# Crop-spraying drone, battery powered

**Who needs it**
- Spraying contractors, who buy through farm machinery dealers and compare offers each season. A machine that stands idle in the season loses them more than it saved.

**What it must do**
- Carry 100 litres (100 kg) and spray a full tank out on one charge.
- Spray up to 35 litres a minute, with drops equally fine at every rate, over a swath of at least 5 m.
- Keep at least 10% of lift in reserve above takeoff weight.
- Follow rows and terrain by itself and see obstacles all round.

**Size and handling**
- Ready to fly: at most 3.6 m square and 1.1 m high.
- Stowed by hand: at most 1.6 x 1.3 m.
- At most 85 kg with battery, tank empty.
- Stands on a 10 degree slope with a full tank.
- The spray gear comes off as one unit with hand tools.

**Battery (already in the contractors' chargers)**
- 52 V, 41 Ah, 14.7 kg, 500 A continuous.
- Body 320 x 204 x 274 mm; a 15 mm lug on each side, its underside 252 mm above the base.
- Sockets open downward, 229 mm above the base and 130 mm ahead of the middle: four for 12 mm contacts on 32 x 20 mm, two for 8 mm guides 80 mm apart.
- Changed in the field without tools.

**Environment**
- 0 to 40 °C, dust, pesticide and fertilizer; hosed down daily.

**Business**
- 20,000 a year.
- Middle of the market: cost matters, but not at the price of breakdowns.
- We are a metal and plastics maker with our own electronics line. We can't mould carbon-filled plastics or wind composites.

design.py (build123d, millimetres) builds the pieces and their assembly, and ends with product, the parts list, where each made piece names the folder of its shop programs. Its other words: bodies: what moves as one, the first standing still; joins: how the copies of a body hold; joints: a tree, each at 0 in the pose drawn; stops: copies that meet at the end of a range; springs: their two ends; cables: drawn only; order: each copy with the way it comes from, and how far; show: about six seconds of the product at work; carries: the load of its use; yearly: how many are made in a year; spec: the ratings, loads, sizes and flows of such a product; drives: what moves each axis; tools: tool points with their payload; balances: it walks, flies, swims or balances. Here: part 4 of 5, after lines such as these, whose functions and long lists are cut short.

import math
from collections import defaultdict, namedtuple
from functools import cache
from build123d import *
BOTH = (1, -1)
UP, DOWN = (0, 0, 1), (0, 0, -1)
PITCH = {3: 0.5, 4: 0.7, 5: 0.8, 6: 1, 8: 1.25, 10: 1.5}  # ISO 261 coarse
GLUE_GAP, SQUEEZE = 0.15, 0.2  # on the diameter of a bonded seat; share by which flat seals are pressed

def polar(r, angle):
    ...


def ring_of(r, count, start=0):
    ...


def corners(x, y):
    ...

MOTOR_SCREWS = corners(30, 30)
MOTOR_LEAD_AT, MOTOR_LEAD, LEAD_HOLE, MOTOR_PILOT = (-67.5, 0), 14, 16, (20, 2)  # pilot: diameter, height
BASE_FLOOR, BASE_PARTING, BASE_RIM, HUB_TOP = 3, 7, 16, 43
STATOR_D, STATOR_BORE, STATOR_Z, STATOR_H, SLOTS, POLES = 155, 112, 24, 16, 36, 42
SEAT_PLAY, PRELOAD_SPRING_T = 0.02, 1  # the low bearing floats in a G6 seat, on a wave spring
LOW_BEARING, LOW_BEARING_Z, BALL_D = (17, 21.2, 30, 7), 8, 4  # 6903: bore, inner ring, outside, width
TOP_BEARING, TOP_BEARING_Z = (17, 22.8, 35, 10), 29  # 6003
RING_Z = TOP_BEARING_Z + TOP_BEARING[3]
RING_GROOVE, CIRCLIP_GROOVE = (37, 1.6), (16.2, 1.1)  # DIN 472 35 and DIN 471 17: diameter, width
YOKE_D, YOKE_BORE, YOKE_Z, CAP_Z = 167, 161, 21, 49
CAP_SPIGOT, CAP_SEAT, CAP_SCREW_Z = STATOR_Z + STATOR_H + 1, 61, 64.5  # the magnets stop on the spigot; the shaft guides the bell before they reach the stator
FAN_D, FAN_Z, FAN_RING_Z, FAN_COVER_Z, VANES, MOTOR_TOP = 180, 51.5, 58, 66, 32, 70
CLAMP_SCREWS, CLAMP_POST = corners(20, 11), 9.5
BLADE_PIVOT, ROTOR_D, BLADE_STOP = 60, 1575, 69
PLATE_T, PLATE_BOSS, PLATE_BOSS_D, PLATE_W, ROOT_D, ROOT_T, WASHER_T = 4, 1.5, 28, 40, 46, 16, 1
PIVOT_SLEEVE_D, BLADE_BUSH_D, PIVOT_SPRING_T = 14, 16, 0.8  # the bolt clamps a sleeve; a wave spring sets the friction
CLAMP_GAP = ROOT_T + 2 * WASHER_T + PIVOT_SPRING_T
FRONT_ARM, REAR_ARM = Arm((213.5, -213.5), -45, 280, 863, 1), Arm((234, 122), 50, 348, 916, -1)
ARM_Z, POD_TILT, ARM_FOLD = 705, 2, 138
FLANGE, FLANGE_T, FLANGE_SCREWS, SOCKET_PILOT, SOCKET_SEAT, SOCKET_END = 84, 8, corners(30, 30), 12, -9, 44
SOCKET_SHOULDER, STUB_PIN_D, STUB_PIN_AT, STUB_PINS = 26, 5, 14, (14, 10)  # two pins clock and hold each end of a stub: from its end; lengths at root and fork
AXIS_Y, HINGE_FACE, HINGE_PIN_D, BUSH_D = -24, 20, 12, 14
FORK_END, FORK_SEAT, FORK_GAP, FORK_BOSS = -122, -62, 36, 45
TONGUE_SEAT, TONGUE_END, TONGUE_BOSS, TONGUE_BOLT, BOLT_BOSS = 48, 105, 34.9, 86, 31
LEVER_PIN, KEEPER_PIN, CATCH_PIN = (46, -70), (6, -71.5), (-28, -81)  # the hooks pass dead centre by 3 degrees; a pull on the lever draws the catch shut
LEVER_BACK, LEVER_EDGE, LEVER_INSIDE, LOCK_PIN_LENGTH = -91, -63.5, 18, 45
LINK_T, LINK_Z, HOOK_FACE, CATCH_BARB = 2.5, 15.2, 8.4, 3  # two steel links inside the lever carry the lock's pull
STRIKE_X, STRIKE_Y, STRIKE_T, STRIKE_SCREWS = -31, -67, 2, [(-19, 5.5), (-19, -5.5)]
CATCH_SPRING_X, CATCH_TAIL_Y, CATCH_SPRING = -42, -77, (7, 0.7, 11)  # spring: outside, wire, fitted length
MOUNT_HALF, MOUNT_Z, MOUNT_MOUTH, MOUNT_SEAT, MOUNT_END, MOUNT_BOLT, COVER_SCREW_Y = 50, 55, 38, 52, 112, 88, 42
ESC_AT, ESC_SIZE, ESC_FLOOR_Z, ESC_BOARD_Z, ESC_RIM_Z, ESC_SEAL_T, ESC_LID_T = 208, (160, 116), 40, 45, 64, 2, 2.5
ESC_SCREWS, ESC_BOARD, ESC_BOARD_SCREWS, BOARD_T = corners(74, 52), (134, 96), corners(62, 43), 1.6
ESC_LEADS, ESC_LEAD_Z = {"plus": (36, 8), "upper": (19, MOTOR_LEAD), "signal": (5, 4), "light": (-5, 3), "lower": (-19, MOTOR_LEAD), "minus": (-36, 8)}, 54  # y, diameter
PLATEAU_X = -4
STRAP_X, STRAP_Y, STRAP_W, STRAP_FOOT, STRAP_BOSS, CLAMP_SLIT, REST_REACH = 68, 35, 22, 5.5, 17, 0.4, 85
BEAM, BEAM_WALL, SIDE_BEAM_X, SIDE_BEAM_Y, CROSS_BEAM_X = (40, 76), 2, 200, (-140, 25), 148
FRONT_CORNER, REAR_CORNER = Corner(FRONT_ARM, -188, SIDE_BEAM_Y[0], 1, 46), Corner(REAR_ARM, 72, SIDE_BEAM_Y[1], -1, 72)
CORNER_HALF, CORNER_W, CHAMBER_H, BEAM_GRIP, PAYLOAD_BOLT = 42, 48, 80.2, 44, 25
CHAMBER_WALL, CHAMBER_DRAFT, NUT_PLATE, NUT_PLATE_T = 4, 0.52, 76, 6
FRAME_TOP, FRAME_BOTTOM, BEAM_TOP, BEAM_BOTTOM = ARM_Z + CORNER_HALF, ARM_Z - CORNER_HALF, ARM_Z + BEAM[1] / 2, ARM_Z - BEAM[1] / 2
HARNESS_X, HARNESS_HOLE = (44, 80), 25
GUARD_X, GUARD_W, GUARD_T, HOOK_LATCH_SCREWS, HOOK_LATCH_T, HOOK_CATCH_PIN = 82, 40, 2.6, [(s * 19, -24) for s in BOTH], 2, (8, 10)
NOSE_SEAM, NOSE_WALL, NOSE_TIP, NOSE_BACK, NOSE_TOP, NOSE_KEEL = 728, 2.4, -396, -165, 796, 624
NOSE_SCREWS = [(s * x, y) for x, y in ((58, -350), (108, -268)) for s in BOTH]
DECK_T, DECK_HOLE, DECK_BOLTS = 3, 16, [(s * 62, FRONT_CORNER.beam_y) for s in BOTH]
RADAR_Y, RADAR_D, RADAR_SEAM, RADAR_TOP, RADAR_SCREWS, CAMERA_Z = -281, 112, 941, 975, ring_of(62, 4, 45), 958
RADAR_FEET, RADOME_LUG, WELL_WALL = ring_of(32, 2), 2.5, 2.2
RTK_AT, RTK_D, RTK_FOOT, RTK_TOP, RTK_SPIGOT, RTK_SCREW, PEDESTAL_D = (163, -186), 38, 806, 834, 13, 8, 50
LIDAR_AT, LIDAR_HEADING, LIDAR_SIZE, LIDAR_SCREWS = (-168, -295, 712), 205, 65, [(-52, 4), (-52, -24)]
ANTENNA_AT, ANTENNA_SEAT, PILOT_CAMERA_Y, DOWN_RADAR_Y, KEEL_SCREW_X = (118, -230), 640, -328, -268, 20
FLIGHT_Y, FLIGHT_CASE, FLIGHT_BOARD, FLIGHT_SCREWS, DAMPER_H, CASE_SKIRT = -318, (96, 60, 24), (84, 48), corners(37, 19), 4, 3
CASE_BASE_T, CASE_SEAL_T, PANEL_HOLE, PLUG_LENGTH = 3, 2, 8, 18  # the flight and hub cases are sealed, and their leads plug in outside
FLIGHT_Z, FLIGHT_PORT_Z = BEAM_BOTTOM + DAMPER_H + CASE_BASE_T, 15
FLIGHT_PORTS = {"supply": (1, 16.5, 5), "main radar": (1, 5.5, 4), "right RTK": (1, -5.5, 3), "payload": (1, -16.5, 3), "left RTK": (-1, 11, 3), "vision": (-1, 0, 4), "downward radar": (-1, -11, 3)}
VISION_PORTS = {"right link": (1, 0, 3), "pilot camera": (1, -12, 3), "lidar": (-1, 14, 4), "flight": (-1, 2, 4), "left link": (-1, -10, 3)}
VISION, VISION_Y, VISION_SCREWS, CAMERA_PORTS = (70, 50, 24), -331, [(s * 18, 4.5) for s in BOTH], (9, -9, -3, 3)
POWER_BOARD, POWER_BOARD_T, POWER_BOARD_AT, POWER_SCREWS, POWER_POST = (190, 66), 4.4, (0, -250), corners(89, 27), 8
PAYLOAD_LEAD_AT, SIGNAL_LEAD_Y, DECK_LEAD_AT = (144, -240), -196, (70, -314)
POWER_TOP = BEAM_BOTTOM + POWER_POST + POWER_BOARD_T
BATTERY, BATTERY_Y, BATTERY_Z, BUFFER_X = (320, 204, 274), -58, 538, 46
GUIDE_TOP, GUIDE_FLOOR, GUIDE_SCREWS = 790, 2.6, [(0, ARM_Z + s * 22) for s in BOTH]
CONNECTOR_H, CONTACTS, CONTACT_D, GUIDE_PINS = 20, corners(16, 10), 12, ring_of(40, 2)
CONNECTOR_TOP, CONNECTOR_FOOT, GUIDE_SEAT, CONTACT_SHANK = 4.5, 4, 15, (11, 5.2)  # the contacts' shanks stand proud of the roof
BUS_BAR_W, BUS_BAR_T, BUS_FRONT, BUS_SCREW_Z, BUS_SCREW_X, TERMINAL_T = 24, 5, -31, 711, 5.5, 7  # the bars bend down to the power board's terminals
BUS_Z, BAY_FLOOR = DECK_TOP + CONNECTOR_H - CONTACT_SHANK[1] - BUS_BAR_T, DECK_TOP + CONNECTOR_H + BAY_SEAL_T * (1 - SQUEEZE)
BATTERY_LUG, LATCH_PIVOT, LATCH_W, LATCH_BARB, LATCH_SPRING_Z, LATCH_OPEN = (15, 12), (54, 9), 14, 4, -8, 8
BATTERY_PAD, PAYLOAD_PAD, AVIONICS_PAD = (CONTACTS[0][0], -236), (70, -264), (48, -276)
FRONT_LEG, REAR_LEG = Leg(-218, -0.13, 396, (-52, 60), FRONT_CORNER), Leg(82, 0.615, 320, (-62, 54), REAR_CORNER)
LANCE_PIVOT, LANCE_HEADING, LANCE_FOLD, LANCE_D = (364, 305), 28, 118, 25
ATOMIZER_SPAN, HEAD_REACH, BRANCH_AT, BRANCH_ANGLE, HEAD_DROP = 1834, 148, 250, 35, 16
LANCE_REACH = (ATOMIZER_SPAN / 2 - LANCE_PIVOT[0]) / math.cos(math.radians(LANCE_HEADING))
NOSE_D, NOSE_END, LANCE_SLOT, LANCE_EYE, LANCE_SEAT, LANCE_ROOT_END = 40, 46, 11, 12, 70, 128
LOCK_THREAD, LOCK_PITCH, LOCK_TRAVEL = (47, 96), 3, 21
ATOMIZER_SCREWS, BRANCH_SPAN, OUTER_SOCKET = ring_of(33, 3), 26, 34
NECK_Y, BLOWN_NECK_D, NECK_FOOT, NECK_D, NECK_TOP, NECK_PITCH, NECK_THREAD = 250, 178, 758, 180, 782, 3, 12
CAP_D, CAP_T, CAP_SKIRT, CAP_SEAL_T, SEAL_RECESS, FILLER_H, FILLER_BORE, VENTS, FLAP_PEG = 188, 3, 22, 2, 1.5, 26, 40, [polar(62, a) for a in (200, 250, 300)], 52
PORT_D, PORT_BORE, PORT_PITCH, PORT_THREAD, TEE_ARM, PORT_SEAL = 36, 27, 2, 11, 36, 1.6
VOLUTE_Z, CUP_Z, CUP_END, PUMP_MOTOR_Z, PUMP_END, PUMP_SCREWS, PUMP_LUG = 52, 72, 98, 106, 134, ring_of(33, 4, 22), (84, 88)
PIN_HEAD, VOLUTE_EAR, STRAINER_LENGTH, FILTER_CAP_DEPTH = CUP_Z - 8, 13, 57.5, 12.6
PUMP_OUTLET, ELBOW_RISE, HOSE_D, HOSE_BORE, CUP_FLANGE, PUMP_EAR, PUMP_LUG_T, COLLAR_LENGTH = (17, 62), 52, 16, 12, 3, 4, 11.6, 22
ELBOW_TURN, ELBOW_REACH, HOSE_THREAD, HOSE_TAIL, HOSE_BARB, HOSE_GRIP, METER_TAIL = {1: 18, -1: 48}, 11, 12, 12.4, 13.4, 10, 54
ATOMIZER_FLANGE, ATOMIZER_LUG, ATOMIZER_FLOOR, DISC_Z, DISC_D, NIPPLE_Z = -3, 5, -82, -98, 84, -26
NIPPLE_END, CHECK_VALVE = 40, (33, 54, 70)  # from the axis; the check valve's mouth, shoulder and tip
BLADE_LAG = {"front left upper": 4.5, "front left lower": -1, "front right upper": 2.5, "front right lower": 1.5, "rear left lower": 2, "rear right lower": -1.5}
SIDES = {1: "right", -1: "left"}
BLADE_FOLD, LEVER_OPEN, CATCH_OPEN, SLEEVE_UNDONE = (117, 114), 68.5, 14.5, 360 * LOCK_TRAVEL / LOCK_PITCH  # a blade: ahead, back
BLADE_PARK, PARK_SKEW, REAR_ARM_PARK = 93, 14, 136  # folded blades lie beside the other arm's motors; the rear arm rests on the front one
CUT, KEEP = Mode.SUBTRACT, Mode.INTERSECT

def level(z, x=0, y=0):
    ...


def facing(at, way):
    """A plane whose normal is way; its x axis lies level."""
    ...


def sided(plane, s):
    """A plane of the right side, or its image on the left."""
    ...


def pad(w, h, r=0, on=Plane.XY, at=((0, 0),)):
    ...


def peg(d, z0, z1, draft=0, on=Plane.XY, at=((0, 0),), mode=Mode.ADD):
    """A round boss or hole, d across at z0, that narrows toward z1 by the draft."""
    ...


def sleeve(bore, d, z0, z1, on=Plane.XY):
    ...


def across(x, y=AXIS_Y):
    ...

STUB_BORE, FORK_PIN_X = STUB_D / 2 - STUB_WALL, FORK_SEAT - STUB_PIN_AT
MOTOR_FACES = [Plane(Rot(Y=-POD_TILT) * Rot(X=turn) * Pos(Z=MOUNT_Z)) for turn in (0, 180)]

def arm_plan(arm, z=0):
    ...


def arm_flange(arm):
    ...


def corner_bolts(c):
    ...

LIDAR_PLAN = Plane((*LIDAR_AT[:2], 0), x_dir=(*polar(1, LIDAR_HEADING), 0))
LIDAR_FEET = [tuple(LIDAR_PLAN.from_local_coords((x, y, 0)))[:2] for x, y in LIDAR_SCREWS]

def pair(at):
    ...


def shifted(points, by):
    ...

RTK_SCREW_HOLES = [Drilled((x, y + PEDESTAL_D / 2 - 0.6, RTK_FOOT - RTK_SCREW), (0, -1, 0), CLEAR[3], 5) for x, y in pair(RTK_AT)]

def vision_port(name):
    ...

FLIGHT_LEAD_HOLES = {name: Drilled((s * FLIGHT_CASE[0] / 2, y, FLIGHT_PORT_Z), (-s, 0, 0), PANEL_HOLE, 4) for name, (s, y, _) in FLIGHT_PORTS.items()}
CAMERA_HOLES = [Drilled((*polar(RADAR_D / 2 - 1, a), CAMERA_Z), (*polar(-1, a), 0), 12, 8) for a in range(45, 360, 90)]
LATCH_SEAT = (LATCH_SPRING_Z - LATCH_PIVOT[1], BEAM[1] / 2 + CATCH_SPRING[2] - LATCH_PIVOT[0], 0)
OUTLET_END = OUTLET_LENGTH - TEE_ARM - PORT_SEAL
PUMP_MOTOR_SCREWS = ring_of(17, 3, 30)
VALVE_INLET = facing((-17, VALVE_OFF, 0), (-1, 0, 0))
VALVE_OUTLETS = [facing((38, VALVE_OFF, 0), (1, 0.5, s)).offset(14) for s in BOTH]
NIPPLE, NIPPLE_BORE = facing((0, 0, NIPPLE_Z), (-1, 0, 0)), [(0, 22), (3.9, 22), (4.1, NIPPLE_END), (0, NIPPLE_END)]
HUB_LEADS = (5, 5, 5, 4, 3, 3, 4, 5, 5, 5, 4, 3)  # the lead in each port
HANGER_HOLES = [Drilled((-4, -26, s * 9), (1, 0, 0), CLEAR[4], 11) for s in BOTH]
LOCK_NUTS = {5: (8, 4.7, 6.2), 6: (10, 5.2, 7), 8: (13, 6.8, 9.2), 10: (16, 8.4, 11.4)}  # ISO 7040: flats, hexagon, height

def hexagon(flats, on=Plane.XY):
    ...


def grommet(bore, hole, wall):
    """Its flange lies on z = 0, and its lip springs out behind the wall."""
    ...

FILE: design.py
def make_harness_grommet():
    return grommet(HARNESS_HOLE - 2, HARNESS_HOLE, BEAM_WALL)


def make_deck_grommet():
    return grommet(DECK_HOLE - 2, DECK_HOLE, DECK_T)


def make_lock_nut(d):
    flats, nut, height = LOCK_NUTS[d]
    with BuildPart() as part:
        extrude(hexagon(flats), nut)
        peg(0.94 * flats, nut, height, 20)
        peg(d, 0, height, mode=CUT)
    return part.part


def make_dowel(d, length):
    with BuildPart() as part:
        peg(d, 0, length)
        chamfer(part.edges().filter_by(GeomType.CIRCLE), d / 10)
    return part.part


def make_o_ring(bore, cord):
    with BuildPart() as part:
        Torus((bore + cord) / 2, cord / 2)
    return part.part


def ring(bore, d, width):
    with BuildPart() as part:
        sleeve(bore, d, 0, width)
    return part.part


def ball_track(d):
    return Solid.make_torus((LOW_BEARING[0] + LOW_BEARING[2]) / 4, d / 2, level(LOW_BEARING[3] / 2))


def make_low_inner_ring():
    with BuildPart() as part:
        sleeve(*LOW_BEARING[:2], 0, LOW_BEARING[3])
        add(ball_track(BALL_D + 0.06), mode=CUT)
    return part.part


def make_low_outer_ring():
    with BuildPart() as part:
        sleeve(LOW_BEARING[1] + 0.4, LOW_BEARING[2], 0, LOW_BEARING[3])
        add(ball_track(BALL_D))  # its row of balls
    return part.part


def make_top_inner_ring():
    return ring(*TOP_BEARING[:2], TOP_BEARING[3])


def make_top_outer_ring():
    return ring(TOP_BEARING[1] + 0.4, *TOP_BEARING[2:])


def make_preload_spring():
    return ring(LOW_BEARING[2] - 4.6, LOW_BEARING[2] - 0.4, PRELOAD_SPRING_T)  # its waves drawn flat


def circlip(bore, d, width, eye_r):
    eyes = [(math.sqrt(eye_r ** 2 - 16), s * 4) for s in BOTH]
    with BuildPart() as part:
        sleeve(bore, d, 0, width)
        extrude(pad(d, 8, at=[(d / 2, 0)]), width, mode=CUT)
        peg(3.8, 0, width, at=eyes)
        peg(1.7, 0, width, at=eyes, mode=CUT)
    return part.part


def make_shaft_circlip():
    return circlip(CIRCLIP_GROOVE[0], CIRCLIP_GROOVE[0] + 4.6, CIRCLIP_GROOVE[1] - 0.1, CIRCLIP_GROOVE[0] / 2 + 2)


def make_bore_circlip():
    return circlip(RING_GROOVE[0] - 6.8, RING_GROOVE[0], RING_GROOVE[1] - 0.1, RING_GROOVE[0] / 2 - 3.4)


# ---------------------------------------------------------------- pieces, materials and finishes
DIE_CAST, NYLON, WETTED = "aluminium A380", "PA6-GF30", "PP-GF30"
WHITE, GREY, DARK, BLACK, ORANGE = "#e2e3e3 plastic", "#9fa4ab plastic", "#3a3c40 plastic", "#1b1c1f plastic", "#f25a1e plastic"
WHITE_PAINT, BLACK_PAINT, CARBON, TANK_WHITE = "#dcdddd paint", "#1b1c1f paint", "#26272b plastic", "#ecebe4 plastic"
MOTOR_KIT = "frameless brushless motor kit 155 x 16, 36N42P, 60 rpm/V, 52 V 4000 W"
PUMP_DRIVE = "brushless pump motor 45 with magnet bell and driver, 52 V 200 W, 9000 rpm"
ATOMIZER_DRIVE = "sealed liquid-cooled brushless motor 35 with driver, 52 V 220 W, 14000 rpm"
SPOTLIGHT, HOSE_FINISH = "LED spotlight with ten lenses, 12 V 20 W", "#cfdfe2 plastic"
FISHEYE, HOOK_LATCH = "fisheye camera module M12, video and supply on one coax, 3.3 V 0.4 W", "over-centre hook latch for a 25 tube, with safety catch, 2 kN"


def made(material, finish, **more):
    return {"material": material, "finish": finish, **more}


def bought(name, finish, material, grams, **more):
    return {"bought": name, "finish": finish, "material": material, "grams": grams, **more}


def tapped_holes(d, points, z, depth):
    return [{"male": False, "d": d, "pitch": PITCH[d], "from": [x, y, z], "to": [x, y, z + depth]} for x, y in points]


def thread(male, d, pitch, z0, z1, on=Plane.XY):
    return {"male": male, "d": d, "pitch": pitch, "from": list(on.from_local_coords((0, 0, z0))), "to": list(on.from_local_coords((0, 0, z1)))}


HANGER_THREADS = [thread(False, 4, PITCH[4], 4, 14, facing((h.at[2], 0, h.at[1]), (0, 1, 0))) for h in HANGER_HOLES]


PIECES = {
    "Motor base": made(DIE_CAST, WHITE_PAINT),
    "Rotor cap": made(DIE_CAST, WHITE_PAINT),
    "Rotor yoke": made("mild steel S235", WHITE_PAINT),
    "Motor shaft": made("stainless steel 420", "stainless steel"),
    "Fan ring": made(NYLON, WHITE),
    "Fan cover": made(NYLON, WHITE),
    "Clamp plate": made("aluminium 7075-T6", "#2c2d30 paint"),
    "Clamp block": made(DIE_CAST, WHITE_PAINT),
    "Blade washer": made("acetal (POM)", DARK),
    "CCW blade": made(NYLON, BLACK),
    "CW blade": made(NYLON, BLACK),
    "CCW blade core": made(NYLON, BLACK),
    "CW blade core": made(NYLON, BLACK),
    "Pivot sleeve": bought("ground stainless spacer sleeve 10.1 x 14 x 18.8", "stainless steel", "stainless steel 420", 11),
    "Blade bush": bought("plain bush ISO 3547 14 x 16 x 15, PTFE-lined bronze", "bronze", "phosphor bronze", 6),
    "Pivot spring": bought("wave spring washer 15 x 28, free 1.8, 200 N at 0.8", "stainless steel", "stainless spring steel 301", 1.7, flexible=True),
    "Preload spring": bought("wave spring washer for a 30 bearing, free 2.5, 60 N at 1", "blackened steel", "spring steel", 0.5, flexible=True),
    "Stator core": bought(MOTOR_KIT, "steel", "electrical steel M270-35A", 590),  # insulated 0.35 laminations, drawn as one stack
    "Stator winding": bought(MOTOR_KIT, "copper", "copper", 430),
    "Magnet ring": bought(MOTOR_KIT, "chrome", "magnet NdFeB", 145),
    "Root socket": made("aluminium 6061-T6", BLACK_PAINT),
    "Hinge fork": made(DIE_CAST, BLACK_PAINT),
    "Hinge tongue": made(DIE_CAST, BLACK_PAINT),
    "Hinge pin": made("stainless steel 17-4PH", "stainless steel"),  # hardened to H1025
    "Keeper pin": made("stainless steel 420", "stainless steel"),
    "Lock lever": made(DIE_CAST, BLACK_PAINT),
    "Lock link": made("stainless steel 420", "stainless steel"),
    "Cable drum": made(NYLON, BLACK),
    "Lock catch": made(NYLON, ORANGE),
    "Catch spring": made("stainless steel 304", "stainless steel"),
    "Lock strike": made("stainless steel 304", "stainless steel"),
    "Motor mount": made(DIE_CAST, BLACK_PAINT),
    "Mount cover": made("ASA", BLACK),
    "Controller cradle": made(NYLON, BLACK),
    "Cradle strap": made(NYLON, BLACK),
    "Arm rest": made(NYLON, BLACK),
    "Controller case": made(DIE_CAST, WHITE_PAINT),
    "Controller gland": made("silicone", "black rubber"),
    "Controller seal": made("silicone", "black rubber"),
    "Controller lid": made("ASA", WHITE),
    "Controller board": made("FR4", "green plastic"),
    # The tubes come from their winder cut to length and cross-drilled
    "Front stub": bought("carbon fibre tube 60 x 2.5 x 227", CARBON, "carbon fibre", 160),
    "Rear stub": bought("carbon fibre tube 60 x 2.5 x 295", CARBON, "carbon fibre", 205),
    "Front arm tube": bought("carbon fibre tube 50 x 2 x 483", CARBON, "carbon fibre", 225),
    "Rear arm tube": bought("carbon fibre tube 50 x 2 x 468", CARBON, "carbon fibre", 220),
    "Hinge bush": bought("flanged plain bush 12 x 14 x 12, PTFE-lined bronze", "bronze", "phosphor bronze", 5.5),
    "Thermal pad": bought("self-adhesive thermal pad 92 x 72 x 0.5", "grey rubber", "silicone", 9),
    "Front light": bought("sealed LED position light, red, 12 V 2 W", "#4a1c1c plastic", "PC", 14),
    "Rear light": bought("sealed LED position light, green, 12 V 2 W", "#1c3a26 plastic", "PC", 14),
    "Side beam": made("aluminium 6061-T6", WHITE_PAINT),
    "Front beam": made("aluminium 6061-T6", WHITE_PAINT),
    "Rear beam": made("aluminium 6061-T6", WHITE_PAINT),
    "Beam guard": made("ASA", WHITE),
    "Payload latch": bought(HOOK_LATCH, BLACK_PAINT, "aluminium 6061-T6", 52),
    "Payload catch": bought(HOOK_LATCH, ORANGE, "PA6", 7),
    "Front right corner": made(DIE_CAST, WHITE_PAINT),
    "Front left corner": made(DIE_CAST, WHITE_PAINT),
    "Rear right corner": made(DIE_CAST, WHITE_PAINT),
    "Rear left corner": made(DIE_CAST, WHITE_PAINT),
    "Upper nose shell": made("ASA", WHITE),
    "Lower nose shell": made("ASA", WHITE),
    "Upper deck": made("aluminium 5052-H32", "aluminium"),
    "Lower deck": made("aluminium 5052-H32", "aluminium"),
    "Power board": made("FR4", "green plastic"),
    "Flight board": made("FR4", "green plastic"),
    "Flight case": made(DIE_CAST, "aluminium"),
    "Flight base": made(NYLON, DARK),
    "Flight seal": made("silicone", "black rubber"),
    "Bay seal": made("rubber EPDM", "black rubber"),
    "Battery latch": made(NYLON, DARK),
    "Radome": made("ASA", "#b4b8be plastic"),
    "Radar cap": made("ASA", "#b4b8be plastic"),
    "Battery guide": made(NYLON, GREY),
    "Connector block": made("PBT-GF30 V0", BLACK),
    "Nut plate": made("steel C45", "zinc steel"),
    "Bolt spacer": made("aluminium 6061-T6", "aluminium"),
    "Beam spacer": made("aluminium 6061-T6", "aluminium"),
    "Power contact": made("brass C260", "gold"),
    "Guide pin": made("stainless steel 304", "stainless steel"),
    "Bus bar": made("copper", "copper"),
    "Battery": bought("lithium flight battery 14S 52 V 41 Ah, socket 500 A continuous, with protection, thermistor, fuse and power switch", "#6f7672 plastic", "PC", 14700),
    "Battery buffer": bought("self-adhesive rubber buffer 24 x 60 x 8", "black rubber", "rubber EPDM", 10),
    "Payload plug": bought("keyed in-line connector, 2 poles, 50 A, IP67", BLACK, "PA6", 30),
    "Signal plug": bought("keyed in-line connector M8, 3 poles, IP67", BLACK, "PA6", 6),
    "Rain collar": bought("rubber V-ring 112", "grey rubber", "rubber EPDM", 4),
    "Main radar": bought("phased-array radar 360 degrees, 12 V 18 W", DARK, "PC", 620, threads=tapped_holes(4, RADAR_FEET, 0, 10)),
    "Vision camera": bought(FISHEYE, "#0c0c12 plastic", "glass", 6),
    "Camera bezel": bought(FISHEYE, "#b4b8be plastic", "PC", 0.2),
    "RTK antenna": bought("GNSS RTK helix antenna 38, 3.3 V 0.1 W", "#b4b8be plastic", "ASA", 28, threads=[thread(False, 3, PITCH[3], 21.2, 14, facing((0, 0, -RTK_SCREW), (0, 1, 0)))]),
    "Link antenna": bought("dipole antenna 2.4 and 5.8 GHz, M8 stud", BLACK, "ASA", 14, threads=[{"male": True, "d": 8, "pitch": 1.25, "from": [0, 0, 0], "to": [0, 0, 13]}]),
    "Lidar body": bought("dome lidar 65 x 65, 12 V 7 W", "#b4b8be paint", DIE_CAST, 240, threads=tapped_holes(3, LIDAR_SCREWS, BEAM_BOTTOM - LIDAR_AT[2], 8)),
    "Lidar dome": bought("dome lidar 65 x 65, 12 V 7 W", "#0b1420 plastic", "PC", 25),
    "Pilot camera": bought("wide-angle pilot camera, 12 V 3 W", "#b4b8be plastic", "PC", 60, threads=tapped_holes(3, ring_of(KEEL_SCREW_X, 2), 0, -8)),
    "Pilot lens": bought("wide-angle pilot camera, 12 V 3 W", "#0c0c12 plastic", "glass", 3),
    "Downward radar": bought("downward radar with lamp, 12 V 8 W", "#b4b8be plastic", "PC", 120, threads=tapped_holes(3, ring_of(KEEL_SCREW_X, 2), 0, -8)),
    "Downward window": bought("downward radar with lamp, 12 V 8 W", BLACK, "PC", 12),
    "Board post": bought("hexagon spacer M3 x 8, tapped through", "brass", "brass C360", 1.3, threads=tapped_holes(3, [(0, 0)], 0, POWER_POST)),
    "Vision computer": bought("sealed vision computer with 2.4 and 5.8 GHz video and control link, five coaxial camera inputs with their supplies, Ethernet and CAN, IP67, 12 V 12 W",
                              "#33353a paint", DIE_CAST, 140, threads=tapped_holes(4, VISION_SCREWS, 0, -10)),
    "Panel socket": bought("keyed panel socket 8 with pigtail, 10 A, IP67", BLACK, "PA6", 2),
    "Battery terminal": bought("solder-in copper bus terminal for two M5, tinned", "steel", "copper", 76),
    "Nose seal": bought("self-adhesive closed-cell foam tape 2.5 x 0.8", "#b4b8be plastic", "foam", 0.3),
    "Board damper": bought("self-adhesive silicone damper 3 x 7 x 4, Shore A 50", "grey rubber", "silicone", 0.1),
    "Front right leg": made("aluminium 6061-T6", BLACK_PAINT),
    "Front left leg": made("aluminium 6061-T6", BLACK_PAINT),
    "Rear right leg": made("aluminium 6061-T6", BLACK_PAINT),
    "Rear left leg": made("aluminium 6061-T6", BLACK_PAINT),
    "Skid": made("aluminium 6061-T6", BLACK_PAINT),
    "Front crossbar": made("aluminium 6061-T6", BLACK_PAINT),
    "Rear crossbar": made("aluminium 6061-T6", BLACK_PAINT),
    "Side tube": made("aluminium 6061-T6", BLACK_PAINT),
    "Cross tube": made("aluminium 6061-T6", BLACK_PAINT),
    "Front right leg head": made(DIE_CAST, BLACK_PAINT),
    "Front left leg head": made(DIE_CAST, BLACK_PAINT),
    "Rear right leg head": made(DIE_CAST, BLACK_PAINT),
    "Rear left leg head": made(DIE_CAST, BLACK_PAINT),
    "Foot": made(NYLON, BLACK),
    "Front tee": made(NYLON, BLACK),
    "Front tee cap": made(NYLON, BLACK),
    "Rear tee": made(NYLON, BLACK),
    "Rear tee cap": made(NYLON, BLACK),
    "Right lance base": made(DIE_CAST, BLACK_PAINT),
    "Left lance base": made(DIE_CAST, BLACK_PAINT),
    "Lance root": made(DIE_CAST, BLACK_PAINT, threads=[thread(True, NOSE_D, LOCK_PITCH, *LOCK_THREAD, Plane.YZ)]),
    "Lance sleeve": made(NYLON, BLACK, threads=[thread(False, NOSE_D, LOCK_PITCH, *LOCK_THREAD)]),
    "Outer head": made(NYLON, BLACK),
    "Right inner head": made(NYLON, BLACK),
    "Left inner head": made(NYLON, BLACK),
    "Lance strap": made(NYLON, BLACK),
    "Lance tube": bought("carbon fibre tube 25 x 1.5 x 441", CARBON, "carbon fibre", 75),
    "Leg band": bought("rubber pipe clip 35 with strap eye", "black rubber", "rubber EPDM", 20),
    "Tank": made("HDPE", TANK_WHITE),
    "Neck ring": made("HDPE", TANK_WHITE, threads=[thread(True, NECK_D, NECK_PITCH, 0, -NECK_THREAD, level(NECK_TOP - NECK_FOOT))]),
    "Tank lug": made("HDPE", BLACK),
    "Tank clamp": made(NYLON, BLACK),
    "Tank boss": made("HDPE", TANK_WHITE),
    "Tank outlet": made("HDPE", TANK_WHITE, threads=[thread(True, PORT_D, PORT_PITCH, OUTLET_END - PORT_THREAD, OUTLET_END)]),
    "Tank cap": made("PP", "#858c97 plastic", threads=[thread(False, NECK_D, NECK_PITCH, 2 - CAP_SKIRT, 0)]),
    "Cap seal": made("rubber EPDM", "black rubber"),
    "Filler flap": made("silicone", ORANGE),
    "Pump tee": made(WETTED, BLACK, threads=[thread(True, PORT_D, PORT_PITCH, s * (TEE_ARM - PORT_THREAD), s * TEE_ARM, on) for on in (Plane.YZ, Plane.XZ) for s in BOTH]),
    "Pump collar": made(WETTED, DARK, threads=[thread(False, PORT_D, PORT_PITCH, 0, COLLAR_LENGTH)]),  # its outer half, the volute and the outlet are left-hand
    "Filter cap": made(WETTED, BLACK, threads=[thread(False, PORT_D, PORT_PITCH, 3, FILTER_CAP_DEPTH)]),
    "Pump volute": made(WETTED, BLACK, threads=[thread(True, PORT_D, PORT_PITCH, 0, PORT_THREAD, level(TEE_ARM + PORT_SEAL))]),
    "Pump cup": made(WETTED, BLACK),
    "Impeller": made(WETTED, WHITE),
    "Pump housing": made(NYLON, BLACK),
    "Pump end cap": made(DIE_CAST, BLACK_PAINT),
    "Hose nut": made(WETTED, DARK, threads=[thread(False, 20, 2, 0, 12.5)]),
    "Atomizer body": made(WETTED, DARK),
    "Atomizer disc": made(WETTED, "#6b6662 plastic"),
    "Disc shroud": made(WETTED, "#6b6662 plastic"),
    "Hub case": made(DIE_CAST, "#33353a paint"),
    "Hub base": made(NYLON, DARK),
    "Hub seal": made("silicone", "black rubber"),
    "Hub board": made("FR4", "green plastic"),
    "Bar hanger": made(NYLON, BLACK),
    "Cap vent": bought("push-in rubber breather valve 18, 20 l/min", "#77736a plastic", "rubber EPDM", 1),
    "Level probe": bought("flush pressure probe 8, 0 to 10 kPa, reads the weight of liquid above it, 12 V, 0 to 3 V out", BLACK, "PP", 4),
    "Strainer": bought("stainless strainer 30 x 57.5, 40 mesh", "stainless steel", "stainless steel 316", 12),
    "Impeller magnet": bought("encapsulated magnet ring 24 x 12 x 18, 6 poles", DARK, "PP", 32),
    "Impeller bush": bought("flanged plain bush 4 x 7 x 30, flange 12, resin-impregnated carbon", DARK, "graphite", 1.6),
    "Pump pin": bought("alumina pump spindle 4 x 38 with lapped thrust collar 12", WHITE, "ceramic", 2.6),
    "Pump motor": bought(PUMP_DRIVE, "steel", "aluminium 6061-T6", 170, threads=tapped_holes(3, PUMP_MOTOR_SCREWS, PUMP_END, -7)),
    "Pump rotor": bought(PUMP_DRIVE, "steel", "mild steel S235", 95),
    "Hose elbow": bought("stem elbow 12 with M20 hose tail", BLACK, "PP", 9, threads=[thread(True, 20, 2, 0, HOSE_THREAD, Plane.YZ.offset(ELBOW_REACH))]),
    "Flow meter": bought("two-channel electromagnetic flow meter, 12 V 2 W", BLACK, "PP", 170),
    **{f"{side.title()} spray valve": bought(f"solenoid spray valve with Y outlet and pipe clip 28, coil to the {side}, normally closed, 12 V 6 W", BLACK, "PP", 110,
                                             threads=[thread(True, 20, 2, 0, 12, sided(on, s)) for on in (VALVE_INLET, *VALVE_OUTLETS)]) for s, side in SIDES.items()},
    **{f"{side.title()} {run} hose": bought(f"spiral-reinforced polyurethane hose 12 x 16, 6 bar, least bend radius 18, {side} {run} run", HOSE_FINISH, "TPU", grams, flexible=True, tube=HOSE_D)
       for side in SIDES.values() for run, grams in (("pump", 25), ("valve", 40))},
    "Hose clip": bought("one-ear hose clamp 16", "stainless steel", "stainless steel 304", 2, flexible=True),
    "Check valve": bought("anti-drip check valve 0.15 bar with 6 mm orifice and barbed tail 12", BLACK, "PP", 7),
    "Atomizer motor": bought(ATOMIZER_DRIVE, "#55575c paint", "stainless steel 316", 170),
    "Atomizer shaft": bought(ATOMIZER_DRIVE, "stainless steel", "stainless steel 316", 18, threads=tapped_holes(3, [(0, 0)], DISC_Z + 2, 8)),
    **{f"Lead plug {d}": bought(f"keyed push-on plug 8, moulded on a {d} mm lead, IP67", "black rubber", "TPU", 2) for d in sorted(set(HUB_LEADS))},
    "Spotlight": bought(SPOTLIGHT, BLACK_PAINT, DIE_CAST, 150, threads=HANGER_THREADS),
    "Spotlight lens": bought(SPOTLIGHT, "#f1ead2 plastic", "PC", 0.4),
    "Rear radar": bought("rear radar 77 GHz, 12 V 4 W", GREY, "PC", 70, threads=HANGER_THREADS),
    "Rear radar face": bought("rear radar 77 GHz, 12 V 4 W", BLACK, "PC", 8),
    "Low inner ring": {"bought": "BEARING 6903"},
    "Low outer ring": {"bought": "BEARING 6903"},
    "Top inner ring": {"bought": "BEARING 6003"},
    "Top outer ring": {"bought": "BEARING 6003"},
    **{name + " grommet": bought("cable grommet, " + size, "black rubber", "rubber EPDM", 0.5)
       for name, size in (("Motor", "14 in 16"), ("Harness", "23 in 25"), ("Deck", "14 in 16"), ("Supply", "10 in 12"), ("Probe", "8 in 12"))},
    "Shaft circlip": bought("circlip DIN 471 17 x 1", "blackened steel", "spring steel", 0.8, flexible=True),
    "Bore circlip": bought("circlip DIN 472 35 x 1.5", "blackened steel", "spring steel", 3.5, flexible=True),
}
for name, entry in PIECES.items():
    if "bought" not in entry:
        entry.setdefault("folder", name.lower().replace(" ", "_"))


# ---------------------------------------------------------------- assembly
PLACES, BODIES = defaultdict(list), defaultdict(list, frame=[])
JOINS, JOINTS, STOPS, SPRINGS, DRIVES, CABLES = [], [], [], [], [], []
SPINS, ROTORS, TEES, SOCKETS = {}, {}, {}, {}
HERE, FLIP = Location(), Rot(X=180)
AHEAD, BACK, LEFT, RIGHT = (1, 0, 0), (-1, 0, 0), (0, 1, 0), (0, -1, 0)  # in a piece's own axes


def chain(*frames):
    """Each place or plane is given in the one before it."""
    return math.prod((f.location if isinstance(f, Plane) else f for f in frames), start=HERE)


def point(frame, at=(0, 0, 0)):
    return [round(c, 3) for c in chain(frame, Pos(*at)).position]


def direction(frame, way=UP):
    return [round(c, 6) for c in (chain(frame, Pos(*way)).position - chain(frame).position).normalized()]


def moves(frame, *steps):
    return [[round(c, 3) for c in Vector(direction(frame, step)) * Vector(step).length] for step in steps]


def copies(name, piece):
    return [place * piece for place in PLACES[name]]


def standard(kind, size):
    # Machine screws without a lock nut carry a dry locking patch, DIN 267-27
    name = {"ISO4762": "Cap screw", "ISO7380": "Button screw", "TAPPING": "Tapping screw", "ISO7040": "Lock nut", "ISO2338": "Dowel", "ORING": "O-ring",
            "ISO4026": "Set screw", "NYLON": "Sealing washer"}[kind] + " " + size
    PIECES[name] = {"bought": f"{kind} {size}"}
    return name


class Group:
    """What is put together on one bench, in its order. Places are given in the group's frame, and the way a piece comes from in its own axes."""

    def __init__(self, name, frame=HERE, body="frame"):
        self.name, self.frame, self.body, self.steps = name, chain(frame), body, []

    def copy(self, piece, place, body):
        PLACES[piece].append(chain(self.frame, place))
        BODIES[body or self.body].append(f"{piece}-{len(PLACES[piece])}")
        return BODIES[body or self.body][-1]

    def step(self, names, place, way, travel):
        how = {"in_place": way} if isinstance(way, str) else {"from": direction(chain(self.frame, place), way), "travel": travel}
        self.steps.append({"put": names, **(how if self.steps else {})})

    def put(self, piece, place=HERE, way=UP, travel=80, body=None, **joins):
        name = self.copy(piece, place, body)
        self.step([name], place, way, travel)
        JOINS.extend([name, other, how] for how, others in joins.items() for other in ([others] if isinstance(others, str) else others))
        return name

    def unit(self, pieces, place=HERE, way=UP, travel=80, turning=None):
        """The parts of one unit; the last may belong to a turning body."""
        names = [self.copy(piece, place, turning if piece == pieces[-1] else None) for piece in pieces]
        self.step(names, place, way, travel)
        return names

    def fasten(self, kind, size, on=HERE, at=((0, 0),), body=None, sideways=None, sunk=0):
        """Screws or nuts that bear on a face, whose normal points out of the work; sideways: the axes of the face along which each comes in first."""
        names, reach = [self.copy(standard(kind, size), chain(on, Pos(*p)), body) for p in at], float(size.partition("x")[2] or 10) + 8 + sunk
        if sideways:
            self.steps += [{"put": [name], "path": moves(chain(self.frame, on), (0, 0, reach), 150 * Vector(x * sideways[0], y * sideways[1]).normalized())} for name, (x, y) in zip(names, at)]
        else:
            self.step(names, on, UP, reach)
        return names

    def take(self, group, way=UP, travel=120, first=None):
        """The way, and a short move before it, are given in the frame of the group that is taken."""
        how = {"path": moves(group.frame, first, travel * Vector(way))} if first else {"from": direction(group.frame, way), "travel": travel}
        self.steps += [{"group": group.name, "steps": group.steps}, {"put": ["@" + group.name], **(how if self.steps else {})}]


def underside(z):
    """A face that looks down, with x and y swapped."""
    return Plane((0, 0, z), x_dir=(0, 1, 0), z_dir=DOWN)


def swapped(points):
    return [(y, x) for x, y in points]


def joint(name, on, frame, kind="hinge", **more):
    JOINTS.append({"name": name, "type": kind, "on": on, "moves": name, "at": point(frame), "axis": direction(frame), **more})
    return JOINTS[-1]


def stop(name, at, *between):
    STOPS.append({"joint": name, "at": at, "between": list(between)})


def drive(name, by, rated, peak, rpm):
    DRIVES.append({"joint": name, "by": by, "rated": rated, "peak": peak, "speed": 6 * rpm})


def fit_propeller(bench, rotor, frame, sense, upright):
    low, mid, high = MOTOR_TOP + PLATE_T, MOTOR_TOP + PLATE_T + WASHER_T + ROOT_T / 2, MOTOR_TOP + PLATE_T + CLAMP_GAP
    hub = Group(rotor + " propeller", frame, rotor)
    hub.put("Clamp plate", Pos(Z=low) * FLIP)
    block = hub.put("Clamp block", Pos(Z=low))
    for k, lag in ((1, BLADE_LAG.get(rotor, 0)), (2, -BLADE_LAG.get(rotor, 0))):
        name, pivot = f"{rotor} blade {k}", Rot(Z=180 * (k - 1)) * Pos(BLADE_PIVOT) * Rot(Z=lag)
        hub.put("Pivot sleeve", pivot * Pos(Z=low))
        hub.put("Blade washer", pivot * Pos(Z=low))
        moulding, hand = Group(name, frame * pivot * Pos(Z=mid) * (HERE if upright else FLIP), name), "CCW" if sense > 0 else "CW"
        core = moulding.put(hand + " blade core")
        blade = moulding.put(hand + " blade", overmould=core)
        moulding.put("Blade bush", Pos(Z=0.5 - ROOT_T / 2), press=[blade, core])
        hub.take(moulding, UP if upright else DOWN)
        washer = hub.put("Blade washer", pivot * Pos(Z=mid + ROOT_T / 2))
        hub.put("Pivot spring", pivot * Pos(Z=high - PIVOT_SPRING_T))
        ends = sorted(s * fold * (sense if upright else -sense) - lag for s, fold in zip(BOTH, BLADE_FOLD))
        joint(name, rotor, frame * pivot * Pos(Z=mid), range=ends, holds_by=[washer, blade])
        for end in ends:
            stop(name, end, blade, block)
    hub.put("Clamp plate", Pos(Z=high))
    hub.fasten("ISO7380", "M10x45", underside(MOTOR_TOP - PLATE_BOSS), swapped(ring_of(BLADE_PIVOT, 2)))
    hub.fasten("ISO7040", "M10", level(high + PLATE_T + PLATE_BOSS), ring_of(BLADE_PIVOT, 2))
    bench.take(hub)
    bench.fasten("ISO4762", "M5x35", bench.frame.inverse() * frame * Pos(Z=high + PLATE_T), CLAMP_SCREWS, rotor)


def fit_motor(bench, rotor, face, heading, sense, s):
    """One outrunner with its propeller. Gives the turn that sets the blade clamp across the arm."""
    frame = chain(bench.frame, face)
    up, (dx, dy, _) = round(direction(frame)[2]), direction(frame, AHEAD)
    turn = up * (heading - round(math.degrees(math.atan2(dy, dx))))
    spin = frame * Rot(Z=turn)
    joint(rotor, bench.body, frame * Pos(Z=TOP_BEARING_Z))

    spindle = Group(rotor + " spindle", frame, bench.body)
    shaft = spindle.put("Motor shaft", body=rotor)
    bearings = [spindle.unit(["Low outer ring", "Low inner ring"], Pos(Z=LOW_BEARING_Z), DOWN, 30, rotor),
                spindle.unit(["Top outer ring", "Top inner ring"], Pos(Z=TOP_BEARING_Z), UP, 40, rotor)]
    spindle.put("Shaft circlip", Pos(Z=LOW_BEARING_Z) * FLIP, body=rotor, snap=shaft)
    stator = Group(rotor + " stator", frame, bench.body)
    base = stator.put("Motor base", Rot(Z=-90 * s * up))
    stator.put("Motor grommet", Rot(Z=-90 * s * up) * Pos(*MOTOR_LEAD_AT) * FLIP, press=base)
    core, _ = stator.unit(["Stator core", "Stator winding"], Pos(Z=STATOR_Z))
    stator.put("Preload spring", Pos(Z=LOW_BEARING_Z - PRELOAD_SPRING_T))
    stator.take(spindle)
    stator.put("Bore circlip", Pos(Z=RING_Z), snap=base)
    JOINS.extend([[core, base, "glue"], [bearings[1][0], base, "press"], *([inner, shaft, "press"] for _, inner in bearings)])
    bench.take(stator)
    bench.fasten("ISO4762", "M6x12", face.offset(BASE_FLOOR), MOTOR_SCREWS)  # in service a key reaches them through the windows of the rotor cap

    bell = Group(rotor + " bell", spin, rotor)
    cap = bell.put("Rotor cap")
    yoke = bell.put("Rotor yoke", Pos(Z=YOKE_Z), DOWN, glue=cap)
    magnets = bell.put("Magnet ring", Pos(Z=STATOR_Z), DOWN, glue=yoke)
    bench.take(bell)
    bench.fasten("ISO7380", "M6x16", face.offset(CAP_SCREW_Z), body=rotor)
    fan = Group(rotor + " fan", spin, rotor)
    cover = fan.put("Fan cover")
    fan.put("Fan ring", way=DOWN, weld=cover)
    bench.take(fan)
    fit_propeller(bench, rotor, spin, sense, up > 0)
    drive(rotor, [core, magnets], 20, 45, 3120)  # 217 N of thrust at 1700 rpm and 15.5 N m
    SPINS[rotor] = sense * up
    return (270 - turn) % 360 - 180


def parked(s, front_skew=PARK_SKEW):
    """The rotors of one side, turned across their arms, with the blades folded."""
    pose = {}
    for rotor, (arm, side, across_arm, away) in ROTORS.items():
        if side == s:
            fold = BLADE_PARK - BLADE_LAG.get(rotor, 0)
            pose |= {rotor: across_arm + away * (front_skew if arm is FRONT_ARM else PARK_SKEW), rotor + " blade 1": fold, rotor + " blade 2": -fold}
    return pose

def fit_controller(bench, name, place, tube):
    bench.put("Controller cradle", place, clamp=tube)
    bench.put("Cradle strap", place * Pos(STRAP_X), DOWN, clamp=tube)
    bench.put("Arm rest", chain(place, Plane((-STRAP_X, 0, 0), x_dir=LEFT, z_dir=BACK)), LEFT, clamp=tube)
    bench.fasten("TAPPING", "4.2x22", chain(place, underside(-STRAP_FOOT)), corners(STRAP_Y, STRAP_X))
    box = Group(name + " controller", bench.frame * place, bench.body)
    case = box.put("Controller case")
    box.put("Controller gland", facing((ESC_SIZE[0] / 2 - 0.1, 0, ESC_LEAD_Z), AHEAD), press=case)
    box.put("Thermal pad", Pos(PLATEAU_X, 0, ESC_BOARD_Z) * FLIP, DOWN, glue=case)
    box.put("Controller board", Pos(Z=ESC_BOARD_Z))
    box.fasten("ISO7380", "M3x6", level(ESC_BOARD_Z + BOARD_T), ESC_BOARD_SCREWS)
    bench.take(box)


def close_controller(bench, place, body):
    """Once the motor and arm leads are screwed to their terminals."""
    bench.put("Controller seal", place * Pos(Z=ESC_RIM_Z - ESC_SEAL_T * SQUEEZE / 2), body=body)
    lid_z = ESC_RIM_Z + ESC_SEAL_T * (1 - SQUEEZE)
    bench.put("Controller lid", place * Pos(Z=lid_z), body=body)
    bench.fasten("TAPPING", "3.5x38", place * Pos(Z=lid_z + ESC_LID_T), ESC_SCREWS, body)


def arm_frames(arm, s):
    """Root flange, hinge pin, motor axis and speed controller of an arm, and the side that it folds to."""
    root, side = chain(sided(arm_plan(arm, ARM_Z), s)), arm.side * s
    hinge = root * Pos(arm.pivot) * (HERE if side > 0 else FLIP) * Pos(Y=-AXIS_Y)
    pod = root * Pos(arm.reach)
    return root, hinge, pod, pod * Pos(-ESC_AT) * Rot(X=-90 * s), side


def fit_arm(bench, name, arm, s, headings, sense):
    root, hinge, pod, controller, side = arm_frames(arm, s)
    fold, lever_body, catch_body, end = name + " arm", name + " lever", name + " catch", "Front" if arm is FRONT_ARM else "Rear"
    lock_pin = lambda at: Pos(*at, -LOCK_PIN_LENGTH / 2)
    folding = joint(fold, "frame", hinge, range=[0, ARM_FOLD], after={catch_body: CATCH_OPEN, lever_body: LEVER_OPEN})

    stub = Group(name + " stub", hinge)
    flange = chain(hinge.inverse(), root, Plane.YZ)
    fork = stub.put("Hinge fork")
    keeper = stub.put("Keeper pin", Pos(*KEEPER_PIN))
    stub.fasten("ISO4026", "M3x4", Pos(KEEPER_PIN[0], KEEPER_PIN[1] - 7) * Rot(X=90))
    strike = stub.put("Lock strike", Pos(Y=STRIKE_Y) * Rot(X=90))
    stub.fasten("ISO7380", "M3x10", Pos(Y=STRIKE_Y - STRIKE_T) * Rot(X=90), STRIKE_SCREWS)
    tube = stub.put(end + " stub", Pos(SOCKET_SEAT - arm.pivot, AXIS_Y), BACK, glue=fork)
    socket = stub.put("Root socket", flange, DOWN, glue=tube)
    for x, length, holder in zip((SOCKET_SEAT + STUB_PIN_AT - arm.pivot, FORK_PIN_X), STUB_PINS, (socket, fork)):
        for face in (HERE, FLIP):
            stub.put(standard("ISO2338", f"{STUB_PIN_D}x{length}"), Pos(x, AXIS_Y) * face * Pos(Z=STUB_BORE), travel=20, press=holder)
    bench.take(stub, AHEAD)
    bench.fasten("ISO4762", "M6x20", chain(root, Plane.YZ.offset(FLANGE_T)), FLANGE_SCREWS, sideways=(0, 1))

    lock = Group(name + " lock", hinge, lever_body)
    lever = lock.put("Lock lever", Pos(Y=LEVER_BACK) * Rot(X=-90))
    seats = [(CATCH_SPRING_X, CATCH_TAIL_Y - length, 0) for length in (CATCH_SPRING[2], 0)]
    spring = lock.put("Catch spring", facing(seats[0], LEFT))
    catch = lock.put("Lock catch", way=LEFT, body=catch_body)
    link, _ = (lock.put("Lock link", Pos(Z=z), LEFT) for z in (LINK_Z, -LINK_Z - LINK_T))
    lock.put(standard("ISO2338", f"4x{LOCK_PIN_LENGTH}"), lock_pin(CATCH_PIN), press=lever)
    SPRINGS.append({"copy": spring, "from": [lever_body, point(hinge, seats[0])], "to": [catch_body, point(hinge, seats[1])]})
    joint(lever_body, fold, hinge * Pos(*LEVER_PIN), range=[0, LEVER_OPEN], after={catch_body: CATCH_OPEN}, holds_by=[catch, strike])
    joint(catch_body, lever_body, hinge * Pos(*CATCH_PIN), range=[0, CATCH_OPEN])

    outer = Group(fold, pod, fold)
    at_hinge = pod.inverse() * hinge
    tongue = outer.put("Hinge tongue", at_hinge)
    for face in (HERE, FLIP):
        outer.put("Hinge bush", at_hinge * face * Pos(Z=TONGUE_BOSS), press=tongue)
    outer.put("Cable drum", at_hinge, BACK)
    tube = outer.put(end + " arm tube", Pos(arm.pivot + TONGUE_SEAT - arm.reach), AHEAD, glue=tongue)
    outer.put("Motor mount", way=AHEAD, glue=tube)
    bolts = [(arm.pivot + TONGUE_BOLT - arm.reach, 0), (-MOUNT_BOLT, 0)]
    outer.fasten("ISO7380", "M6x70", level(BOLT_BOSS), bolts)
    outer.fasten("ISO7040", "M6", underside(-BOLT_BOSS), swapped(bolts))
    lamp = Group(name + " light", chain(pod, across(MOUNT_MOUTH, 0)), fold)
    cover = lamp.put("Mount cover")
    lamp.put(end + " light", way=DOWN, glue=cover)
    outer.take(lamp)
    outer.fasten("ISO7380", "M4x10", across(MOUNT_MOUTH + 2, 0), ring_of(COVER_SCREW_Y, 2))
    fit_controller(outer, name, pod.inverse() * controller, tube)
    for rotor, face, heading, way in zip((name + " upper", name + " lower"), MOTOR_FACES, headings, (sense, -sense)):
        ROTORS[rotor] = (arm, s, fit_motor(outer, rotor, face, heading, way, s), -s * way * sense)

    bench.take(outer, AHEAD)
    upright = hinge * (HERE if side > 0 else FLIP)
    bench.put("Hinge pin", upright * Pos(Z=FORK_BOSS), travel=110)
    bench.fasten("ISO7380", "M8x16", chain(upright, underside(-FORK_BOSS)))
    bench.take(lock, RIGHT, first=(-CATCH_BARB - 0.2, 0, 0))
    bench.put(standard("ISO2338", f"6x{LOCK_PIN_LENGTH}"), hinge * lock_pin(LEVER_PIN), body=fold, press=tongue)
    close_controller(bench, controller, fold)
    folding["holds_by"] = [link, keeper]
    for at in (0, ARM_FOLD):
        stop(fold, at, tongue, fork)
    stop(lever_body, 0, link, keeper)
    stop(lever_body, LEVER_OPEN, lever, tongue)
    stop(catch_body, 0, catch, strike)
    stop(catch_body, CATCH_OPEN, catch, lever)
    return folding


def fit_latch(bench, name, pivot, guide, rail):
    seats = [Vector(LATCH_SEAT) - Vector(0, length, 0) for length in (CATCH_SPRING[2], 0)]
    spring = bench.put("Catch spring", chain(pivot, facing(seats[0], LEFT)))
    latch = bench.put("Battery latch", pivot, LEFT, body=name)
    bench.put(standard("ISO2338", f"6x{LOCK_PIN_LENGTH}"), pivot * Pos(Z=-LOCK_PIN_LENGTH / 2), DOWN, press=guide)
    SPRINGS.append({"copy": spring, "from": ["frame", point(pivot, seats[0])], "to": [name, point(pivot, seats[1])]})
    joint(name, "frame", pivot, range=[0, LATCH_OPEN])
    stop(name, 0, latch, guide)
    stop(name, LATCH_OPEN, latch, rail)


def centre_frame():
    frame = Group("centre frame")
    rails = [facing((s * SIDE_BEAM_X, sum(SIDE_BEAM_Y) / 2, ARM_Z), (0, s, 0)) for s in BOTH]
    ends = {}
    for end, c in (("Front", FRONT_CORNER), ("Rear", REAR_CORNER)):
        member = Group(end.lower() + " member")
        cross = member.put(end + " beam", facing((0, c.beam_y, ARM_Z), AHEAD))
        for x, y in [*(DECK_BOLTS if c is FRONT_CORNER else []), *pair(corner_bolts(c)[1])]:
            member.put("Beam spacer", Pos(x, y, ARM_Z), (x, 0, 0), 110, glue=cross)
        for s in BOTH:
            member.put("Battery buffer", facing((s * BUFFER_X, c.beam_y + c.inward * BEAM[0] / 2, ARM_Z), (0, c.inward, 0)), glue=cross)
            if c is REAR_CORNER:
                member.put("Beam guard", Pos(s * GUARD_X, c.beam_y, BEAM_TOP), glue=cross)
            for x in HARNESS_X if c is FRONT_CORNER else ():
                member.put("Harness grommet", facing((s * x, c.beam_y - BEAM[0] / 2, ARM_Z), RIGHT), press=cross)
        ends[end] = member, [member.put(f"{end} {SIDES[s]} corner", Pos(Z=ARM_Z), (s, 0, 0), glue=cross) for s in BOTH]
    frame.take(ends["Front"][0])
    for s, rail, front, rear in zip(BOTH, rails, ends["Front"][1], ends["Rear"][1]):
        member, face = Group(SIDES[s] + " member"), facing(rail.origin, rail.x_dir).offset(BEAM[0] / 2)
        side = member.put("Side beam", rail, glue=[front, rear])
        for c in (FRONT_CORNER, REAR_CORNER):
            member.put("Beam spacer", Pos(s * SIDE_BEAM_X, corner_bolts(c)[0][1], ARM_Z), (0, -c.inward, 0), glue=side)
        guide = member.put("Battery guide", face)
        member.fasten("TAPPING", "4.8x9.5", face.offset(GUIDE_FLOOR), [(y, z - ARM_Z) for y, z in GUIDE_SCREWS], sunk=18)
        fit_latch(member, SIDES[s] + " battery latch", chain(face, Plane((0, *LATCH_PIVOT), x_dir=UP, z_dir=BACK)), guide, side)
        frame.take(member, LEFT)
    frame.take(ends["Rear"][0], LEFT)
    bolts = [p for c in (FRONT_CORNER, REAR_CORNER) for at in corner_bolts(c)[:2] for p in pair(at)]
    frame.fasten("ISO4762", "M6x95", level(FRAME_TOP), bolts)
    frame.fasten("ISO7040", "M6", underside(FRAME_BOTTOM), swapped(bolts))
    for c, (_, castings) in zip((FRONT_CORNER, REAR_CORNER), ends.values()):
        for s, at, casting in zip(BOTH, pair(corner_bolts(c)[2]), castings):
            flange = sided(arm_flange(c.arm), s)
            wall = facing(flange.origin, flange.z_dir).offset(-CHAMBER_WALL - CORNER_HALF * math.tan(math.radians(CHAMBER_DRAFT)))
            frame.put("Nut plate", chain(Pos(Z=ARM_Z), wall, Rot(X=180 - CHAMBER_DRAFT)), LEFT, 90, glue=casting)
            frame.put("Bolt spacer", Pos(*at, FRAME_BOTTOM + CHAMBER_H / 2), DOWN, 90, glue=casting)
    return frame


def outside(hole):
    return facing(hole.at, -Vector(hole.along))


def sealed_module(name, frame, ports):
    module = Group(name.lower() + " module", frame)
    module.put(name + " base")
    module.put(name + " seal", Pos(Z=-CASE_SEAL_T * (1 - SQUEEZE)))
    module.put(name + " board", Pos(Z=CASE_SKIRT))
    case = module.put(name + " case")
    for hole in ports:
        SOCKETS[name, hole] = module.put("Panel socket", outside(hole), travel=20, glue=case)
    return module


def flight_socket(name):
    return chain(Pos(0, FLIGHT_Y, FLIGHT_Z), outside(FLIGHT_LEAD_HOLES[name]))


def vision_socket(name):
    return chain(Pos(0, VISION_Y, BEAM_TOP), vision_port(name))


def fit_avionics(frame):
    low, high = BEAM_BOTTOM - DECK_T, BEAM_TOP + DECK_T
    tray = Group("avionics tray")
    deck = tray.put("Lower deck", Pos(Z=low))
    posts, dampers = shifted(POWER_SCREWS, POWER_BOARD_AT), shifted(FLIGHT_SCREWS, (0, FLIGHT_Y))
    for at in pair(DECK_LEAD_AT):
        tray.put("Deck grommet", Pos(*at, BEAM_BOTTOM), press=deck)
    for at in posts:
        tray.put("Board post", Pos(*at, BEAM_BOTTOM))
    tray.fasten("ISO7380", "M3x6", underside(low), swapped(posts))
    board = tray.put("Power board", Pos(*POWER_BOARD_AT, BEAM_BOTTOM + POWER_POST))
    for at in pair(BATTERY_PAD):
        tray.put("Battery terminal", Pos(*at, POWER_TOP), solder=board)
    tray.fasten("ISO7380", "M3x8", level(BEAM_BOTTOM + POWER_POST + POWER_BOARD_T), posts)
    for at in dampers:
        for face in (Pos(*at, BEAM_BOTTOM), Pos(*at, low) * FLIP):
            tray.put("Board damper", face, glue=deck)
    tray.take(sealed_module("Flight", Pos(0, FLIGHT_Y, FLIGHT_Z), FLIGHT_LEAD_HOLES.values()))
    tray.fasten("ISO7380", "M3x25", underside(low - DAMPER_H), swapped(dampers))
    tray.unit(["Lidar body", "Lidar dome"], LIDAR_PLAN.offset(LIDAR_AT[2]))
    tray.fasten("ISO7380", "M3x8", underside(low), swapped(LIDAR_FEET))
    frame.take(tray, RIGHT)

    mast = Group("radar mast", Pos(Y=RADAR_Y))
    mast.put("Upper deck", Pos(0, -RADAR_Y, BEAM_TOP))
    computer = mast.put("Vision computer", Pos(0, VISION_Y - RADAR_Y, BEAM_TOP), DOWN)
    mast.fasten("ISO7380", "M4x10", level(high, 0, VISION_Y - RADAR_Y), VISION_SCREWS)
    mast.put("Main radar", Pos(Z=high))
    mast.fasten("ISO7380", "M4x10", underside(BEAM_TOP), swapped(RADAR_FEET))
    mast.put("Radome", travel=220)
    mast.fasten("TAPPING", "4.2x9.5", level(high + RADOME_LUG), RADAR_SCREWS)
    frame.take(mast)

    socket = Group("battery connector", Pos(0, FRONT_CORNER.beam_y, high))
    block = socket.put("Connector block")
    for pin, places in (("Power contact", CONTACTS), ("Guide pin", GUIDE_PINS)):
        for at in places:
            socket.put(pin, Pos(*at, CONNECTOR_H), press=block)
    socket.fasten("ISO7380", "M4x6", underside(CONNECTOR_H - GUIDE_SEAT), swapped(GUIDE_PINS))
    bar_z = BUS_Z - high
    for x, _ in CONTACTS[::2]:
        socket.put("Bus bar", Pos(x, 0, bar_z), DOWN)
    socket.fasten("ISO4762", "M5x12", underside(bar_z), swapped(CONTACTS))
    socket.put("Bay seal", Pos(0, -FRONT_CORNER.beam_y, CONNECTOR_H), glue=block)
    frame.take(socket)
    frame.fasten("ISO4762", "M6x95", level(high + CONNECTOR_FOOT), DECK_BOLTS)
    frame.fasten("ISO7040", "M6", underside(low), swapped(DECK_BOLTS))
    terminals = facing((0, FRONT_CORNER.beam_y + BUS_FRONT - TERMINAL_T, BUS_SCREW_Z), RIGHT)
    frame.fasten("ISO4762", "M5x12", terminals, [p for s in BOTH for p in pair((BATTERY_PAD[0] + s * BUS_SCREW_X, 0))])
    for name, (*_, lead) in FLIGHT_PORTS.items():
        frame.put(f"Lead plug {lead}", flight_socket(name), travel=12, press=SOCKETS["Flight", FLIGHT_LEAD_HOLES[name]])
    for name, (*_, lead) in VISION_PORTS.items():
        frame.put(f"Lead plug {lead}", vision_socket(name), travel=12, press=computer)


def close_nose(frame):
    """Once the arms' leads are screwed to the power board."""
    chin = Group("chin")
    chin.put("Nose seal", glue=chin.put("Lower nose shell"))
    for pieces, y in ((["Pilot camera", "Pilot lens"], PILOT_CAMERA_Y), (["Downward radar", "Downward window"], DOWN_RADAR_Y)):
        chin.unit(pieces, Pos(0, y, NOSE_KEEL), DOWN)
        chin.fasten("ISO7380", "M3x8", level(NOSE_KEEL + NOSE_WALL), pair((KEEL_SCREW_X, y)))
    for at in pair(ANTENNA_AT):
        chin.put("Link antenna", Pos(*at, ANTENNA_SEAT), DOWN)
    chin.fasten("ISO7040", "M8", level(ANTENNA_SEAT + NOSE_WALL), pair(ANTENNA_AT))
    frame.take(chin, DOWN)
    frame.fasten("TAPPING", "4.2x9.5", underside(BEAM_BOTTOM - DECK_T - WELL_WALL), swapped(NOSE_SCREWS))
    frame.put("Upper nose shell", travel=280)
    frame.fasten("ISO7380", "M4x10", level(FRAME_TOP + NOSE_WALL), pair(RTK_AT))
    for at, hole in zip(pair(RTK_AT), RTK_SCREW_HOLES):
        frame.put("RTK antenna", Pos(*at, RTK_FOOT))
        frame.fasten("ISO7380", "M3x8", facing(hole.at, LEFT))
    frame.put("Rain collar", Pos(0, RADAR_Y, NOSE_TOP + 2), travel=160, press="Radome-1")
    crown = Group("radar cap", Pos(Y=RADAR_Y))
    cap = crown.put("Radar cap", glue="Radome-1")
    for hole in CAMERA_HOLES:
        camera, _ = crown.unit(["Vision camera", "Camera bezel"], outside(hole))
        JOINS.append([camera, cap, "glue"])
    frame.take(crown)


def atomizer(name, frame, body):
    head = Group(name, frame, body)
    head.put("Check valve", NIPPLE, weld=head.put("Atomizer body"))
    head.put("Hose clip", NIPPLE.offset(CHECK_VALVE[1]), travel=30)
    head.put(standard("ORING", "53x1.5"), Pos(Z=ATOMIZER_FLANGE - 0.6))
    motor, shaft = head.unit(["Atomizer motor", "Atomizer shaft"], travel=120, turning=name)
    wheel = Group(name + " disc", frame * Pos(Z=DISC_Z), name)
    plate = wheel.put("Atomizer disc")
    wheel.put("Disc shroud", weld=plate)
    head.take(wheel, DOWN)
    head.fasten("ISO7380", "M3x8", underside(DISC_Z), body=name)
    joint(name, body, frame * Pos(Z=ATOMIZER_FLOOR))
    drive(name, [motor, shaft], 0.15, 0.3, 14000)  # can hold full speed up to 3.5 l/min, 4900 rpm at 10 l/min; the hub board slows it to keep the drops equal
    SPINS[name] = -1
    return head


def lance_frames(s):
    """A lance's pivot, and its outer and inner atomizer."""
    lance = chain(sided(Plane((*LANCE_PIVOT, REAR_LEG.bar_z), x_dir=(*polar(1, LANCE_HEADING), 0)), s))
    return lance, lance * Pos(LANCE_REACH, 0, -HEAD_DROP), lance * Pos(BRANCH_AT, 0, CLAMP_SLIT) * Rot(Z=s * BRANCH_ANGLE) * Pos(HEAD_REACH)


def lance(s):
    side, (frame, outer, inner) = SIDES[s], lance_frames(s)
    name, lock = side + " lance", side + " sleeve"
    boom = Group(name, frame, name)
    root = boom.put("Lance root")
    collar = boom.put("Lance sleeve", Plane.YZ, travel=120, body=lock)
    tube = boom.put("Lance tube", Pos(LANCE_SEAT), AHEAD, glue=root)
    base = boom.put(side.title() + " lance base", frame.inverse() * Pos(frame.position), (-s * polar(1, LANCE_HEADING)[0], -polar(1, LANCE_HEADING)[1], 0), body="frame")
    boom.put(standard("ISO2338", f"8x{NOSE_D}"), Pos(Z=-NOSE_D / 2), body="frame", press=base)
    joint(name, "frame", frame * (FLIP if s > 0 else HERE), range=[0, LANCE_FOLD], after={lock: SLEEVE_UNDONE}, holds_by=[collar, base])
    joint(lock, name, chain(frame, Plane.YZ.offset(LOCK_THREAD[0])), "screw", pitch=LOCK_PITCH, range=[0, 3.4 * SLEEVE_UNDONE], comes_out=True)
    for at in (0, LANCE_FOLD):
        stop(name, at, root, base)
    stop(lock, 0, collar, root)
    boom.put("Outer head", frame.inverse() * outer * Pos(-HEAD_REACH), AHEAD, glue=tube)
    boom.put(side.title() + " inner head", frame.inverse() * inner * Pos(-HEAD_REACH), clamp=tube)
    boom.put("Lance strap", Pos(BRANCH_AT), DOWN, clamp=tube)
    boom.fasten("TAPPING", "4.2x16", underside(-STRAP_FOOT), pair((BRANCH_SPAN, BRANCH_AT)))
    for which, seat in (("outer", outer), ("inner", inner)):
        boom.take(atomizer(f"{side} {which} atomizer", seat, name), DOWN)
        boom.fasten("TAPPING", "3.5x19", chain(frame.inverse(), seat, underside(ATOMIZER_FLANGE - ATOMIZER_LUG)), swapped(ATOMIZER_SCREWS), sideways=(1, 1))
    return boom
